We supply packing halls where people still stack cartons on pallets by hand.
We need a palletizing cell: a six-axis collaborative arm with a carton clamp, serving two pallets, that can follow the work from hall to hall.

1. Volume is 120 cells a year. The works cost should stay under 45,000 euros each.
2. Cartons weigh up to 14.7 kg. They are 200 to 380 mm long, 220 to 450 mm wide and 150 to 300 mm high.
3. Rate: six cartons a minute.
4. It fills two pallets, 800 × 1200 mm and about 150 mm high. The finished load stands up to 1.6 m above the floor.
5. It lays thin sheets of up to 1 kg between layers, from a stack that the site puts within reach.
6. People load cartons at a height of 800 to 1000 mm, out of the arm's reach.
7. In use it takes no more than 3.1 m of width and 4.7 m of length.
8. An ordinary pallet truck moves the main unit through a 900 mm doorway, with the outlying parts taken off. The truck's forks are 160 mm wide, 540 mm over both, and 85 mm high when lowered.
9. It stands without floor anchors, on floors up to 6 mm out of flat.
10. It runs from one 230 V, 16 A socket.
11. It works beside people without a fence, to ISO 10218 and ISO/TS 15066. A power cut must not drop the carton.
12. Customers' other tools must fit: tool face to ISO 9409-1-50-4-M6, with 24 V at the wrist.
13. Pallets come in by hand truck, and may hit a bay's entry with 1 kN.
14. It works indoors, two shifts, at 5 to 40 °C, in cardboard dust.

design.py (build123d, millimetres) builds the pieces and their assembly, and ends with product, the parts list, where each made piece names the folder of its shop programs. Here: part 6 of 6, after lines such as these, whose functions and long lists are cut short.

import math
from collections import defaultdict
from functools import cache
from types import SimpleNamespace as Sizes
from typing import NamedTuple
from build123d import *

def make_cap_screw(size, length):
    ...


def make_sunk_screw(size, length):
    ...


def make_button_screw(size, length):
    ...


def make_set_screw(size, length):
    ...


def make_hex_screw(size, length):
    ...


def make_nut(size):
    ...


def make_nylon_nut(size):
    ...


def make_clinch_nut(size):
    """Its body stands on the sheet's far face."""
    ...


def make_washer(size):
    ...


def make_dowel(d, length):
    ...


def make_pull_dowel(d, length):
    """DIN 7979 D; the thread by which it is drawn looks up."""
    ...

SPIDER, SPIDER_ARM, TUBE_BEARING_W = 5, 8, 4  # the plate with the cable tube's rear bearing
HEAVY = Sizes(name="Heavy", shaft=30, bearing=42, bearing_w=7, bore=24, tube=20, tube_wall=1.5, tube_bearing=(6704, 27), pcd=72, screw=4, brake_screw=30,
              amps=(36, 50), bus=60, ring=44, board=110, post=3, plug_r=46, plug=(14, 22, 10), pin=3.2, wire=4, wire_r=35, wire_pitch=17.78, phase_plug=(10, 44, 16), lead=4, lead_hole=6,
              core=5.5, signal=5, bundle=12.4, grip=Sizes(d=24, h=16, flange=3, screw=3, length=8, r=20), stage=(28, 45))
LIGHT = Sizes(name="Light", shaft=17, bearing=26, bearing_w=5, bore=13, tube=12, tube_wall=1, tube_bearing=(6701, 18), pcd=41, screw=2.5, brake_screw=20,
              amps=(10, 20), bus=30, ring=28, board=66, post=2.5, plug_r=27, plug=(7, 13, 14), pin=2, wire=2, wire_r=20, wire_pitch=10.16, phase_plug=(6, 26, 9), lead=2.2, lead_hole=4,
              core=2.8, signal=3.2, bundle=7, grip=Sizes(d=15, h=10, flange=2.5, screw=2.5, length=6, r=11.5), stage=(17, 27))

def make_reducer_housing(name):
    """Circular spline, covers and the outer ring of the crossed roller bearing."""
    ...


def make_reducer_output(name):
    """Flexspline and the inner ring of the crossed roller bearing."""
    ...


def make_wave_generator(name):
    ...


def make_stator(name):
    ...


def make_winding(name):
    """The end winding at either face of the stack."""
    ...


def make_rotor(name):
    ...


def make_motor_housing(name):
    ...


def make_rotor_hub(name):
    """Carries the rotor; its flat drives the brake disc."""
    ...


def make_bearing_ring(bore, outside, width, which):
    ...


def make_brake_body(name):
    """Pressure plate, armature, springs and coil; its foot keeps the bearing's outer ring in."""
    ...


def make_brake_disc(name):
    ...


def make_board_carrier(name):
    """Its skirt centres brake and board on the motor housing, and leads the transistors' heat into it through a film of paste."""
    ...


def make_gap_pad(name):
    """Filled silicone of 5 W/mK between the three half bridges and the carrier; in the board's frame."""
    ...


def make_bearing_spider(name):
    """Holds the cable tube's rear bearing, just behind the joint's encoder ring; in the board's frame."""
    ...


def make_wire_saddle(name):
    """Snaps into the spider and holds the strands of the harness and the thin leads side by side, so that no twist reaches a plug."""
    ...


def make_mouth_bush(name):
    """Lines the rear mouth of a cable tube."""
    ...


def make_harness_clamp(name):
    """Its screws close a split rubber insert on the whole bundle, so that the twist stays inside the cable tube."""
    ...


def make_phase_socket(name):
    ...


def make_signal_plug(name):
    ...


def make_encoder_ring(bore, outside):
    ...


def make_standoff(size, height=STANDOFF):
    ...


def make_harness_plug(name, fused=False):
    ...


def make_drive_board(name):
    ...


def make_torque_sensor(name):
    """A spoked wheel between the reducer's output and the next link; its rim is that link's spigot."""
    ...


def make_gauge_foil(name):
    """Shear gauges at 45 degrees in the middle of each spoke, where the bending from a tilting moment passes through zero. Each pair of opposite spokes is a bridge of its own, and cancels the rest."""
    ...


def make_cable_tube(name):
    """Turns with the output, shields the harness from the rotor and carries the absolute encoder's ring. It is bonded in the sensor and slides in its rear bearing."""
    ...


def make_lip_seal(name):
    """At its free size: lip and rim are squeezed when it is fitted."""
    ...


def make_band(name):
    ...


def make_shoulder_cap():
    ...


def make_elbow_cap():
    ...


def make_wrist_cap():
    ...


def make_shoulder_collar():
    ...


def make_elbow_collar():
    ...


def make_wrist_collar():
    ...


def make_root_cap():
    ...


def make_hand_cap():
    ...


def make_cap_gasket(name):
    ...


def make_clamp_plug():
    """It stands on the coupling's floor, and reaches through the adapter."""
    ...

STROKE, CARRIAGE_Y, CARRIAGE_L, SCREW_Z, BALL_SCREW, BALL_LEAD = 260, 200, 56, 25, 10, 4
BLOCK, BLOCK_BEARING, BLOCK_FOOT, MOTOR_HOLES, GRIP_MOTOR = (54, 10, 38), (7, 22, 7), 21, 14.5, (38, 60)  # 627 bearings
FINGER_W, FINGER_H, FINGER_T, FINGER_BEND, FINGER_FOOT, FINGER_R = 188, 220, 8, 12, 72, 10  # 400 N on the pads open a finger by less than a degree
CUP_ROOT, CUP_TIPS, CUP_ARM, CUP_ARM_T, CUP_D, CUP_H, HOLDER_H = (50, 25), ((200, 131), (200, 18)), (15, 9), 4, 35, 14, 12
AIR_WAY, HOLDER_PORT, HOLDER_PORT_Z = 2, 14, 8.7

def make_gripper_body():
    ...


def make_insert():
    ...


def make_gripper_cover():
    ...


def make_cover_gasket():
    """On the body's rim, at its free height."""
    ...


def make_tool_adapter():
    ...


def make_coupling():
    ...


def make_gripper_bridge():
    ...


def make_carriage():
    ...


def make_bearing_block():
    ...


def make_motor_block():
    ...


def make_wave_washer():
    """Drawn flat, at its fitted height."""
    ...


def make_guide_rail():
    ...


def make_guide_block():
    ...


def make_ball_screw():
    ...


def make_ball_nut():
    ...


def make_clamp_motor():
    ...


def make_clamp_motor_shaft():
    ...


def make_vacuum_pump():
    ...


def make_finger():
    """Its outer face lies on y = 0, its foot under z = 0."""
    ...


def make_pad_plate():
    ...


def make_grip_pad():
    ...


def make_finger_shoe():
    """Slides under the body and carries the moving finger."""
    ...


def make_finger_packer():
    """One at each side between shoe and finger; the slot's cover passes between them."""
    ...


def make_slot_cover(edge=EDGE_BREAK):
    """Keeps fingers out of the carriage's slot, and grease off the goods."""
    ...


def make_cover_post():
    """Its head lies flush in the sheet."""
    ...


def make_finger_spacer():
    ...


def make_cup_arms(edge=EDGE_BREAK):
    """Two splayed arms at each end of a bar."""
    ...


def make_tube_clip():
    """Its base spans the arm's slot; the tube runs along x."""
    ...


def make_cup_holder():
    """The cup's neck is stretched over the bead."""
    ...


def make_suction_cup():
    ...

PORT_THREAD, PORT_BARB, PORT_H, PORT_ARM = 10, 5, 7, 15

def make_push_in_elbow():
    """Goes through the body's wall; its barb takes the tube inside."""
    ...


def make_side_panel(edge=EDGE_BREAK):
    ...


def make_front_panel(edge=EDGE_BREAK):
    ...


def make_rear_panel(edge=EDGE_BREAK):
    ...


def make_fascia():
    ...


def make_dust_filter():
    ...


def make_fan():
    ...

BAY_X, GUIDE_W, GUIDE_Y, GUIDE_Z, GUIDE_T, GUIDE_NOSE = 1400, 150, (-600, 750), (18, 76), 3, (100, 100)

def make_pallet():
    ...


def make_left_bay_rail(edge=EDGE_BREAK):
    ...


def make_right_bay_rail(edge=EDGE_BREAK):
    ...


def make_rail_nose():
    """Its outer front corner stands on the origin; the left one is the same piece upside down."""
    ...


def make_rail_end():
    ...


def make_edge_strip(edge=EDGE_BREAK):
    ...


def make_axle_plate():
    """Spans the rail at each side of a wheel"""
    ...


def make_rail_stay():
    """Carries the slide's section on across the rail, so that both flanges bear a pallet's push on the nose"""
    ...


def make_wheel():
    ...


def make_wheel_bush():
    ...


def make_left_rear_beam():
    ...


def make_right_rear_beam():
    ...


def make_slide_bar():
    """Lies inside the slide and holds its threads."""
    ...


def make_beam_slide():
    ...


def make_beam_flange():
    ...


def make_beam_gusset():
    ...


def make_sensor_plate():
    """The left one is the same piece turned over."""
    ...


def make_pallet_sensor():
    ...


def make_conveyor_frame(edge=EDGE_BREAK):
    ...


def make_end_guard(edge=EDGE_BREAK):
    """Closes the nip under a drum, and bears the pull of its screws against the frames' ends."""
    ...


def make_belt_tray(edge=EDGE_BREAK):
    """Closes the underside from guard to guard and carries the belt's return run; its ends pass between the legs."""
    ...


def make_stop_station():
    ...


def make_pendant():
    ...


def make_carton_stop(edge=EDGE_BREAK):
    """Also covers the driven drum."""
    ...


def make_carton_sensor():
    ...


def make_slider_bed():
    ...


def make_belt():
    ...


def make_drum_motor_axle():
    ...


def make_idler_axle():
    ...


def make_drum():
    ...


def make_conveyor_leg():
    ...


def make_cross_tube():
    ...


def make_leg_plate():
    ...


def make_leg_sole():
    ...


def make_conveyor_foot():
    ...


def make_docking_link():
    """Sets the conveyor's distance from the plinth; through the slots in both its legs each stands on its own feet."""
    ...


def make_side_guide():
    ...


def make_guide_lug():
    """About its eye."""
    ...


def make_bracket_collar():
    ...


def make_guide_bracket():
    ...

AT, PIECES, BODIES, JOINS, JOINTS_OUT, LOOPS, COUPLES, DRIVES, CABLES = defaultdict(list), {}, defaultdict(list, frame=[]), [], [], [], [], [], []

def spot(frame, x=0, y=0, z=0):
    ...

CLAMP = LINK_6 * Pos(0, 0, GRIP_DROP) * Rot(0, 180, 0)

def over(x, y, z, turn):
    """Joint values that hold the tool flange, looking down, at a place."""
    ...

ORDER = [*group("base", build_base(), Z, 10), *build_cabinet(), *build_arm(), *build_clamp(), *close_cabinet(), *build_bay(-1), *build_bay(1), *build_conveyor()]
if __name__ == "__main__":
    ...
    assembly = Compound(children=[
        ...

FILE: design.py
        *[place * make_torque_sensor("Large") for place in AT["Large torque sensor"]],  # Large torque sensor
        *[place * make_cable_tube("Large") for place in AT["Large cable tube"]],  # Large cable tube
        *[place * make_gauge_foil("Large") for place in AT["Large gauge foil"]],  # Large gauge foil
        *[place * make_board_carrier("Large") for place in AT["Heavy board carrier"]],  # Heavy board carrier
        *[place * make_gap_pad("Heavy") for place in AT["Heavy gap pad"]],  # Heavy gap pad
        *[place * make_bearing_spider("Heavy") for place in AT["Heavy bearing spider"]],  # Heavy bearing spider
        *[place * make_bearing_ring(HEAVY.tube, HEAVY.tube_bearing[1], TUBE_BEARING_W, "outer") for place in AT["Bearing 6704 outer ring"]],  # Bearing 6704 outer ring
        *[place * make_bearing_ring(HEAVY.tube, HEAVY.tube_bearing[1], TUBE_BEARING_W, "inner") for place in AT["Bearing 6704 inner ring"]],  # Bearing 6704 inner ring
        *[place * make_wire_saddle("Heavy") for place in AT["Heavy wire saddle"]],  # Heavy wire saddle
        *[place * make_mouth_bush("Heavy") for place in AT["Heavy mouth bush"]],  # Heavy mouth bush
        *[place * make_cap_screw(4, 40) for place in AT["Cap screw M4x40"]],  # Cap screw M4x40
        *[place * make_cap_screw(5, 16) for place in AT["Cap screw M5x16"]],  # Cap screw M5x16
        *[place * make_cap_screw(4, 30) for place in AT["Cap screw M4x30"]],  # Cap screw M4x30
        *[place * make_standoff(3, 6) for place in AT["Standoff M3x6"]],  # Standoff M3x6
        *[place * make_harness_plug("Heavy") for place in AT["Heavy harness plug"]],  # Heavy harness plug
        *[place * make_phase_socket("Heavy") for place in AT["Heavy phase socket"]],  # Heavy phase socket
        *[place * make_signal_plug("Brake") for place in AT["Brake plug"]],  # Brake plug
        *[place * make_signal_plug("Gauge") for place in AT["Gauge plug"]],  # Gauge plug
        *[place * make_standoff(3, 8) for place in AT["Standoff M3x8"]],  # Standoff M3x8
        *[place * make_cap_screw(8, 30) for place in AT["Cap screw M8x30"]],  # Cap screw M8x30
        *[place * make_cap_screw(8, 20) for place in AT["Cap screw M8x20"]],  # Cap screw M8x20
        *[place * make_cap_screw(3, 10) for place in AT["Cap screw M3x10"]],  # Cap screw M3x10
        *[place * make_cap_screw(12, 40) for place in AT["Cap screw M12x40"]],  # Cap screw M12x40
        *[place * make_band("Large") for place in AT["Large band"]],  # Large band
        *[place * make_pull_dowel(8, 16) for place in AT["Pull dowel 8x16"]],  # Pull dowel 8x16
        *[place * make_sunk_screw(6, 20) for place in AT["Sunk screw M6x20"]],  # Sunk screw M6x20
        *[place * make_reducer_housing("Large") for place in AT["Large reducer housing"]],  # Large reducer housing
        *[place * make_reducer_output("Large") for place in AT["Large reducer output"]],  # Large reducer output
        *[place * make_wave_generator("Large") for place in AT["Large wave generator"]],  # Large wave generator
        *[place * make_shoulder_collar() for place in AT["Shoulder collar"]],  # Shoulder collar
        *[place * make_sunk_screw(5, 14) for place in AT["Sunk screw M5x14"]],  # Sunk screw M5x14
        *[place * make_reducer_housing("Medium") for place in AT["Medium reducer housing"]],  # Medium reducer housing
        *[place * make_reducer_output("Medium") for place in AT["Medium reducer output"]],  # Medium reducer output
        *[place * make_wave_generator("Medium") for place in AT["Medium wave generator"]],  # Medium wave generator
        *[place * make_stator("Medium") for place in AT["Medium stator"]],  # Medium stator
        *[place * make_winding("Medium") for place in AT["Medium winding"]],  # Medium winding
        *[place * make_rotor("Medium") for place in AT["Medium rotor"]],  # Medium rotor
        *[place * make_rotor_hub("Medium") for place in AT["Medium rotor hub"]],  # Medium rotor hub
        *[place * make_motor_housing("Medium") for place in AT["Medium motor housing"]],  # Medium motor housing
        *[place * make_brake_body("Medium") for place in AT["Medium brake body"]],  # Medium brake body
        *[place * make_brake_disc("Medium") for place in AT["Medium brake disc"]],  # Medium brake disc
        *[place * make_lip_seal("Medium") for place in AT["Medium lip seal"]],  # Medium lip seal
        *[place * make_torque_sensor("Medium") for place in AT["Medium torque sensor"]],  # Medium torque sensor
        *[place * make_cable_tube("Medium") for place in AT["Medium cable tube"]],  # Medium cable tube
        *[place * make_gauge_foil("Medium") for place in AT["Medium gauge foil"]],  # Medium gauge foil
        *[place * make_harness_clamp("Medium") for place in AT["Medium harness clamp"]],  # Medium harness clamp
        *[place * make_cap_screw(4, 45) for place in AT["Cap screw M4x45"]],  # Cap screw M4x45
        *[place * make_cap_screw(4, 12) for place in AT["Cap screw M4x12"]],  # Cap screw M4x12
        *[place * make_harness_plug("Heavy", fused=True) for place in AT["Fused harness plug"]],  # Fused harness plug
        *[place * make_cap_screw(5, 20) for place in AT["Cap screw M5x20"]],  # Cap screw M5x20
        *[place * make_cap_screw(6, 16) for place in AT["Cap screw M6x16"]],  # Cap screw M6x16
        *[place * make_elbow_collar() for place in AT["Elbow collar"]],  # Elbow collar
        *[place * make_reducer_housing("Small") for place in AT["Small reducer housing"]],  # Small reducer housing
        *[place * make_reducer_output("Small") for place in AT["Small reducer output"]],  # Small reducer output
        *[place * make_wave_generator("Small") for place in AT["Small wave generator"]],  # Small wave generator
        *[place * make_stator("Small") for place in AT["Small stator"]],  # Small stator
        *[place * make_winding("Small") for place in AT["Small winding"]],  # Small winding
        *[place * make_rotor("Small") for place in AT["Small rotor"]],  # Small rotor
        *[place * make_rotor_hub("Small") for place in AT["Small rotor hub"]],  # Small rotor hub
        *[place * make_motor_housing("Small") for place in AT["Small motor housing"]],  # Small motor housing
        *[place * make_bearing_ring(LIGHT.shaft, LIGHT.bearing, LIGHT.bearing_w, "outer") for place in AT["Bearing 6803 outer ring"]],  # Bearing 6803 outer ring
        *[place * make_bearing_ring(LIGHT.shaft, LIGHT.bearing, LIGHT.bearing_w, "inner") for place in AT["Bearing 6803 inner ring"]],  # Bearing 6803 inner ring
        *[place * make_brake_body("Small") for place in AT["Light brake body"]],  # Light brake body
        *[place * make_brake_disc("Small") for place in AT["Light brake disc"]],  # Light brake disc
        *[place * make_encoder_ring(LIGHT.shaft, LIGHT.ring) for place in AT["Light motor encoder ring"]],  # Light motor encoder ring
        *[place * make_encoder_ring(LIGHT.tube, LIGHT.ring) for place in AT["Light joint encoder ring"]],  # Light joint encoder ring
        *[place * make_drive_board("Light") for place in AT["Light drive board"]],  # Light drive board
        *[place * make_lip_seal("Small") for place in AT["Small lip seal"]],  # Small lip seal
        *[place * make_torque_sensor("Small") for place in AT["Small torque sensor"]],  # Small torque sensor
        *[place * make_cable_tube("Small") for place in AT["Small cable tube"]],  # Small cable tube
        *[place * make_gauge_foil("Small") for place in AT["Small gauge foil"]],  # Small gauge foil
        *[place * make_harness_clamp("Small") for place in AT["Light harness clamp"]],  # Light harness clamp
        *[place * make_cap_screw(2.5, 6) for place in AT["Cap screw M2.5x6"]],  # Cap screw M2.5x6
        *[place * make_board_carrier("Small") for place in AT["Light board carrier"]],  # Light board carrier
        *[place * make_gap_pad("Light") for place in AT["Light gap pad"]],  # Light gap pad
        *[place * make_bearing_spider("Light") for place in AT["Light bearing spider"]],  # Light bearing spider
        *[place * make_bearing_ring(LIGHT.tube, LIGHT.tube_bearing[1], TUBE_BEARING_W, "outer") for place in AT["Bearing 6701 outer ring"]],  # Bearing 6701 outer ring
        *[place * make_bearing_ring(LIGHT.tube, LIGHT.tube_bearing[1], TUBE_BEARING_W, "inner") for place in AT["Bearing 6701 inner ring"]],  # Bearing 6701 inner ring
        *[place * make_wire_saddle("Light") for place in AT["Light wire saddle"]],  # Light wire saddle
        *[place * make_mouth_bush("Light") for place in AT["Light mouth bush"]],  # Light mouth bush
        *[place * make_cap_screw(3, 25) for place in AT["Cap screw M3x25"]],  # Cap screw M3x25
        *[place * make_cap_screw(2.5, 20) for place in AT["Cap screw M2.5x20"]],  # Cap screw M2.5x20
        *[place * make_standoff(2.5, 6) for place in AT["Standoff M2.5x6"]],  # Standoff M2.5x6
        *[place * make_harness_plug("Light") for place in AT["Light harness plug"]],  # Light harness plug
        *[place * make_phase_socket("Light") for place in AT["Light phase socket"]],  # Light phase socket
        *[place * make_standoff(2.5, 8) for place in AT["Standoff M2.5x8"]],  # Standoff M2.5x8
        *[place * make_cap_screw(4, 16) for place in AT["Cap screw M4x16"]],  # Cap screw M4x16
        *[place * make_cap_screw(2.5, 10) for place in AT["Cap screw M2.5x10"]],  # Cap screw M2.5x10
        *[place * make_band("Medium") for place in AT["Medium band"]],  # Medium band
        *[place * make_pull_dowel(6, 14) for place in AT["Pull dowel 6x14"]],  # Pull dowel 6x14
        *[place * make_sunk_screw(5, 16) for place in AT["Sunk screw M5x16"]],  # Sunk screw M5x16
        *[place * make_band("Small") for place in AT["Small band"]],  # Small band
        *[place * make_pull_dowel(5, 12) for place in AT["Pull dowel 5x12"]],  # Pull dowel 5x12
        *[place * make_sunk_screw(4, 12) for place in AT["Sunk screw M4x12"]],  # Sunk screw M4x12
        *[place * make_wrist_collar() for place in AT["Wrist collar"]],  # Wrist collar
        *[place * make_sunk_screw(4, 14) for place in AT["Sunk screw M4x14"]],  # Sunk screw M4x14
        *[place * make_reducer_housing("Tiny") for place in AT["Tiny reducer housing"]],  # Tiny reducer housing
        *[place * make_reducer_output("Tiny") for place in AT["Tiny reducer output"]],  # Tiny reducer output
        *[place * make_wave_generator("Tiny") for place in AT["Tiny wave generator"]],  # Tiny wave generator
        *[place * make_stator("Tiny") for place in AT["Tiny stator"]],  # Tiny stator
        *[place * make_winding("Tiny") for place in AT["Tiny winding"]],  # Tiny winding
        *[place * make_rotor("Tiny") for place in AT["Tiny rotor"]],  # Tiny rotor
        *[place * make_rotor_hub("Tiny") for place in AT["Tiny rotor hub"]],  # Tiny rotor hub
        *[place * make_motor_housing("Tiny") for place in AT["Tiny motor housing"]],  # Tiny motor housing
        *[place * make_brake_body("Tiny") for place in AT["Tiny brake body"]],  # Tiny brake body
        *[place * make_brake_disc("Tiny") for place in AT["Tiny brake disc"]],  # Tiny brake disc
        *[place * make_board_carrier("Tiny") for place in AT["Tiny board carrier"]],  # Tiny board carrier
        *[place * make_lip_seal("Tiny") for place in AT["Tiny lip seal"]],  # Tiny lip seal
        *[place * make_torque_sensor("Tiny") for place in AT["Tiny torque sensor"]],  # Tiny torque sensor
        *[place * make_cable_tube("Tiny") for place in AT["Tiny cable tube"]],  # Tiny cable tube
        *[place * make_gauge_foil("Tiny") for place in AT["Tiny gauge foil"]],  # Tiny gauge foil
        *[place * make_cap_screw(2.5, 8) for place in AT["Cap screw M2.5x8"]],  # Cap screw M2.5x8
        *[place * make_cap_screw(3, 12) for place in AT["Cap screw M3x12"]],  # Cap screw M3x12
        *[place * make_band("Tiny") for place in AT["Tiny band"]],  # Tiny band
        *[place * make_pull_dowel(4, 8) for place in AT["Pull dowel 4x8"]],  # Pull dowel 4x8
        *[place * make_sunk_screw(3, 10) for place in AT["Sunk screw M3x10"]],  # Sunk screw M3x10
        *[place * make_cap_screw(3, 8) for place in AT["Cap screw M3x8"]],  # Cap screw M3x8
        *[place * make_cap_gasket("Shoulder") for place in AT["Shoulder gasket"]],  # Shoulder gasket
        *[place * make_shoulder_cap() for place in AT["Shoulder cap"]],  # Shoulder cap
        *[place * make_cap_gasket("Elbow") for place in AT["Elbow gasket"]],  # Elbow gasket
        *[place * make_elbow_cap() for place in AT["Elbow cap"]],  # Elbow cap
        *[place * make_cap_gasket("Root") for place in AT["Root gasket"]],  # Root gasket
        *[place * make_root_cap() for place in AT["Root cap"]],  # Root cap
        *[place * make_cap_gasket("Wrist") for place in AT["Wrist gasket"]],  # Wrist gasket
        *[place * make_wrist_cap() for place in AT["Wrist cap"]],  # Wrist cap
        *[place * make_cap_gasket("Hand") for place in AT["Hand gasket"]],  # Hand gasket
        *[place * make_hand_cap() for place in AT["Hand cap"]],  # Hand cap
        *[place * make_gripper_body() for place in AT["Gripper body"]],  # Gripper body
        *[place * make_guide_rail() for place in AT["Guide rail"]],  # Guide rail
        *[place * make_guide_block() for place in AT["Guide block"]],  # Guide block
        *[place * make_ball_screw() for place in AT["Ball screw"]],  # Ball screw
        *[place * make_ball_nut() for place in AT["Ball nut"]],  # Ball nut
        *[place * make_carriage() for place in AT["Carriage"]],  # Carriage
        *[place * make_clamp_motor() for place in AT["Clamp motor"]],  # Clamp motor
        *[place * make_clamp_motor_shaft() for place in AT["Clamp motor shaft"]],  # Clamp motor shaft
        *[place * make_sunk_screw(3, 12) for place in AT["Sunk screw M3x12"]],  # Sunk screw M3x12
        *[place * make_motor_block() for place in AT["Motor block"]],  # Motor block
        *[place * make_bearing_ring(*BLOCK_BEARING, "outer") for place in AT["Bearing 627 outer ring"]],  # Bearing 627 outer ring
        *[place * make_bearing_ring(*BLOCK_BEARING, "inner") for place in AT["Bearing 627 inner ring"]],  # Bearing 627 inner ring
        *[place * make_wave_washer() for place in AT["Wave washer"]],  # Wave washer
        *[place * make_bearing_block() for place in AT["Bearing block"]],  # Bearing block
        *[place * make_sunk_screw(3, 16) for place in AT["Sunk screw M3x16"]],  # Sunk screw M3x16
        *[place * make_vacuum_pump() for place in AT["Vacuum pump"]],  # Vacuum pump
        *[place * make_signal_plug("Pump") for place in AT["Pump plug"]],  # Pump plug
        *[place * make_signal_plug("Encoder") for place in AT["Encoder plug"]],  # Encoder plug
        *[place * make_gripper_bridge() for place in AT["Gripper bridge"]],  # Gripper bridge
        *[place * make_coupling() for place in AT["Coupling"]],  # Coupling
        *[place * make_dowel(6, 12) for place in AT["Dowel 6x12"]],  # Dowel 6x12
        *[place * make_tool_adapter() for place in AT["Tool adapter"]],  # Tool adapter
        *[place * make_gripper_cover() for place in AT["Gripper cover"]],  # Gripper cover
        *[place * make_clamp_plug() for place in AT["Clamp plug"]],  # Clamp plug
        *[place * make_slot_cover() for place in AT["Slot cover"]],  # Slot cover
        *[place * make_cover_post() for place in AT["Cover post"]],  # Cover post
        *[place * make_finger_shoe() for place in AT["Finger shoe"]],  # Finger shoe
        *[place * make_sunk_screw(6, 16) for place in AT["Sunk screw M6x16"]],  # Sunk screw M6x16
        *[place * make_button_screw(5, 6) for place in AT["Button screw M5x6"]],  # Button screw M5x6
        *[place * make_sunk_screw(3, 8) for place in AT["Sunk screw M3x8"]],  # Sunk screw M3x8
        *[place * make_standoff(2.5, 5) for place in AT["Standoff M2.5x5"]],  # Standoff M2.5x5
        *[place * make_cap_screw(2.5, 5) for place in AT["Cap screw M2.5x5"]],  # Cap screw M2.5x5
        *[place * make_cover_gasket() for place in AT["Cover gasket"]],  # Cover gasket
        *[place * make_insert() for place in AT["Insert"]],  # Insert
        *[place * make_finger_spacer() for place in AT["Finger spacer"]],  # Finger spacer
        *[place * make_finger_packer() for place in AT["Finger packer"]],  # Finger packer
        *[place * make_finger() for place in AT["Finger"]],  # Finger
        *[place * make_pad_plate() for place in AT["Pad plate"]],  # Pad plate
        *[place * make_grip_pad() for place in AT["Grip pad"]],  # Grip pad
        *[place * make_sunk_screw(4, 10) for place in AT["Sunk screw M4x10"]],  # Sunk screw M4x10
        *[place * make_cap_screw(6, 30) for place in AT["Cap screw M6x30"]],  # Cap screw M6x30
        *[place * make_cap_screw(6, 14) for place in AT["Cap screw M6x14"]],  # Cap screw M6x14
        *[place * make_cup_arms() for place in AT["Cup arms"]],  # Cup arms
        *[place * make_tube_clip() for place in AT["Tube clip"]],  # Tube clip
        *[place * make_cup_holder() for place in AT["Cup holder"]],  # Cup holder
        *[place * make_suction_cup() for place in AT["Suction cup"]],  # Suction cup
        *[place * make_cap_screw(5, 10) for place in AT["Cap screw M5x10"]],  # Cap screw M5x10
        *[place * make_push_in_elbow() for place in AT["Push-in elbow"]],  # Push-in elbow
        *[place * make_front_panel() for place in AT["Front panel"]],  # Front panel
        *[place * make_dust_filter() for place in AT["Dust filter"]],  # Dust filter
        *[place * make_rear_panel() for place in AT["Rear panel"]],  # Rear panel
        *[place * make_fan() for place in AT["Fan"]],  # Fan
        *[place * make_button_screw(4, 10) for place in AT["Button screw M4x10"]],  # Button screw M4x10
        *[place * make_side_panel() for place in AT["Side panel"]],  # Side panel
        *[place * make_fascia() for place in AT["Fascia"]],  # Fascia
        *[place * make_left_rear_beam() for place in AT["Left rear beam"]],  # Left rear beam
        *[place * make_beam_flange() for place in AT["Beam flange"]],  # Beam flange
        *[place * make_beam_gusset() for place in AT["Beam gusset"]],  # Beam gusset
        *[place * make_left_bay_rail() for place in AT["Left bay rail"]],  # Left bay rail
        *[place * make_rail_end() for place in AT["Rail end"]],  # Rail end
        *[place * make_rail_nose() for place in AT["Rail nose"]],  # Rail nose
        *[place * make_rail_stay() for place in AT["Rail stay"]],  # Rail stay
        *[place * make_beam_slide() for place in AT["Beam slide"]],  # Beam slide
        *[place * make_slide_bar() for place in AT["Slide bar"]],  # Slide bar
        *[place * make_axle_plate() for place in AT["Axle plate"]],  # Axle plate
        *[place * make_wheel() for place in AT["Wheel"]],  # Wheel
        *[place * make_wheel_bush() for place in AT["Wheel bush"]],  # Wheel bush
        *[place * make_washer(10) for place in AT["Washer M10"]],  # Washer M10
        *[place * make_cap_screw(10, 65) for place in AT["Cap screw M10x65"]],  # Cap screw M10x65
        *[place * make_nylon_nut(10) for place in AT["Nylon nut M10"]],  # Nylon nut M10
        *[place * make_edge_strip() for place in AT["Edge strip"]],  # Edge strip
        *[place * make_sensor_plate() for place in AT["Sensor plate"]],  # Sensor plate
        *[place * make_pallet_sensor() for place in AT["Pallet sensor"]],  # Pallet sensor
        *[place * make_cap_screw(10, 30) for place in AT["Cap screw M10x30"]],  # Cap screw M10x30
        *[place * make_cap_screw(8, 16) for place in AT["Cap screw M8x16"]],  # Cap screw M8x16
        *[place * make_button_screw(3, 20) for place in AT["Button screw M3x20"]],  # Button screw M3x20
        *[place * make_pallet() for place in AT["Pallet"]],  # Pallet
        *[place * make_right_rear_beam() for place in AT["Right rear beam"]],  # Right rear beam
        *[place * make_right_bay_rail() for place in AT["Right bay rail"]],  # Right bay rail
        *[place * make_conveyor_frame() for place in AT["Conveyor frame"]],  # Conveyor frame
        *[place * make_slider_bed() for place in AT["Slider bed"]],  # Slider bed
        *[place * make_clinch_nut(6) for place in AT["Clinch nut M6"]],  # Clinch nut M6
        *[place * make_cap_screw(6, 10) for place in AT["Cap screw M6x10"]],  # Cap screw M6x10
        *[place * make_drum_motor_axle() for place in AT["Drum motor axle"]],  # Drum motor axle
        *[place * make_drum() for place in AT["Drum motor shell"]],  # Drum motor shell
        *[place * make_idler_axle() for place in AT["Idler axle"]],  # Idler axle
        *[place * make_drum() for place in AT["Idler shell"]],  # Idler shell
        *[place * make_belt() for place in AT["Belt"]],  # Belt
        *[place * make_hex_screw(8, 90) for place in AT["Hex screw M8x90"]],  # Hex screw M8x90
        *[place * make_nut(8) for place in AT["Nut M8"]],  # Nut M8
        *[place * make_end_guard() for place in AT["End guard"]],  # End guard
        *[place * make_stop_station() for place in AT["Stop station"]],  # Stop station
        *[place * make_pendant() for place in AT["Pendant"]],  # Pendant
        *[place * make_cap_screw(4, 60) for place in AT["Cap screw M4x60"]],  # Cap screw M4x60
        *[place * make_belt_tray() for place in AT["Belt tray"]],  # Belt tray
        *[place * make_carton_sensor() for place in AT["Carton sensor"]],  # Carton sensor
        *[place * make_carton_stop() for place in AT["Carton stop"]],  # Carton stop
        *[place * make_conveyor_leg() for place in AT["Conveyor leg"]],  # Conveyor leg
        *[place * make_cross_tube() for place in AT["Cross tube"]],  # Cross tube
        *[place * make_leg_plate() for place in AT["Leg plate"]],  # Leg plate
        *[place * make_leg_sole() for place in AT["Leg sole"]],  # Leg sole
        *[place * make_conveyor_foot() for place in AT["Conveyor foot"]],  # Conveyor foot
        *[place * make_nut(12) for place in AT["Nut M12"]],  # Nut M12
        *[place * make_side_guide() for place in AT["Side guide"]],  # Side guide
        *[place * make_guide_bracket() for place in AT["Guide bracket"]],  # Guide bracket
        *[place * make_guide_lug() for place in AT["Guide lug"]],  # Guide lug
        *[place * make_bracket_collar() for place in AT["Bracket collar"]],  # Bracket collar
        *[place * make_set_screw(6, 6) for place in AT["Set screw M6x6"]],  # Set screw M6x6
        *[place * make_nylon_nut(12) for place in AT["Nylon nut M12"]],  # Nylon nut M12
        *[place * make_docking_link() for place in AT["Docking link"]],  # Docking link
        *[place * make_washer(8) for place in AT["Washer M8"]],  # Washer M8
        *[place * make_cap_screw(8, 60) for place in AT["Cap screw M8x60"]],  # Cap screw M8x60
        *[place * make_nylon_nut(8) for place in AT["Nylon nut M8"]],  # Nylon nut M8
    ])

    product = {
        "name": "Palletizing cell with a six-axis collaborative arm and carton clamp",
        "yearly": 120,
        "pieces": PIECES,
        "bodies": BODIES,
        "joins": JOINS,
        "joints": JOINTS_OUT,
        "loops": LOOPS,
        "couples": COUPLES,
        "drives": DRIVES,
        "stops": [{"joint": "clamp", "at": 0, "between": ["Ball nut-1", "Bearing block-1"]}, {"joint": "clamp", "at": STROKE, "between": ["Carriage-1", "Motor block-1"]}],
        "tools": [{"on": "Gripper body-1", "at": spot(CLAMP, 0, 0, -FINGER_H / 2), "payload_kg": 14.7}],
        "beside": ["Pallet-1", "Pallet-2"],
        "cables": CABLES,
        "order": ORDER,
        "show": [{"move": {**over(0, 1150, 1500, 90), "belt": 720}, "seconds": 1.6},
                 {"move": over(0, 1150, 1290, 90), "seconds": 0.6},
                 {"move": {"clamp": 150}, "seconds": 0.8},
                 {"move": over(0, 1150, 1550, 90), "seconds": 0.6},
                 {"move": over(-950, 100, 1400, 0), "seconds": 1.2},
                 {"move": over(-950, 100, 560, 0), "seconds": 1.2},
                 {"move": {"clamp": 0}, "seconds": 0.6},
                 {"move": {**over(-950, 100, 1500, 0), "j4": 40}, "seconds": 1},
                 {"move": {f"j{k}": 0 for k in range(1, 7)}, "seconds": 1.8}],
        "spec": {"grams": 600000, "size": [2 * BAY_X, None, None], "volts": 230, "watts": 3300, "mates": [["Tool flange-1", "PCD 50"]],
                 "flows": [{"of": "air", "bar": -0.6, "in": spot(AT["Cup holder"][0], 0, 0, HOLDER_H + CUP_H - 2), "out": spot(AT["Cup holder"][0], 1 - HOLDER_PORT, 0, HOLDER_PORT_Z), "bore": 1.5},
                           {"of": "air", "bar": -0.6, "in": spot(AT["Push-in elbow"][0], PORT_ARM - 1, 0, PORT_H), "out": spot(AT["Push-in elbow"][0], 0, 0, 1 - PORT_THREAD - PORT_BARB), "bore": 1.5}]},
    }
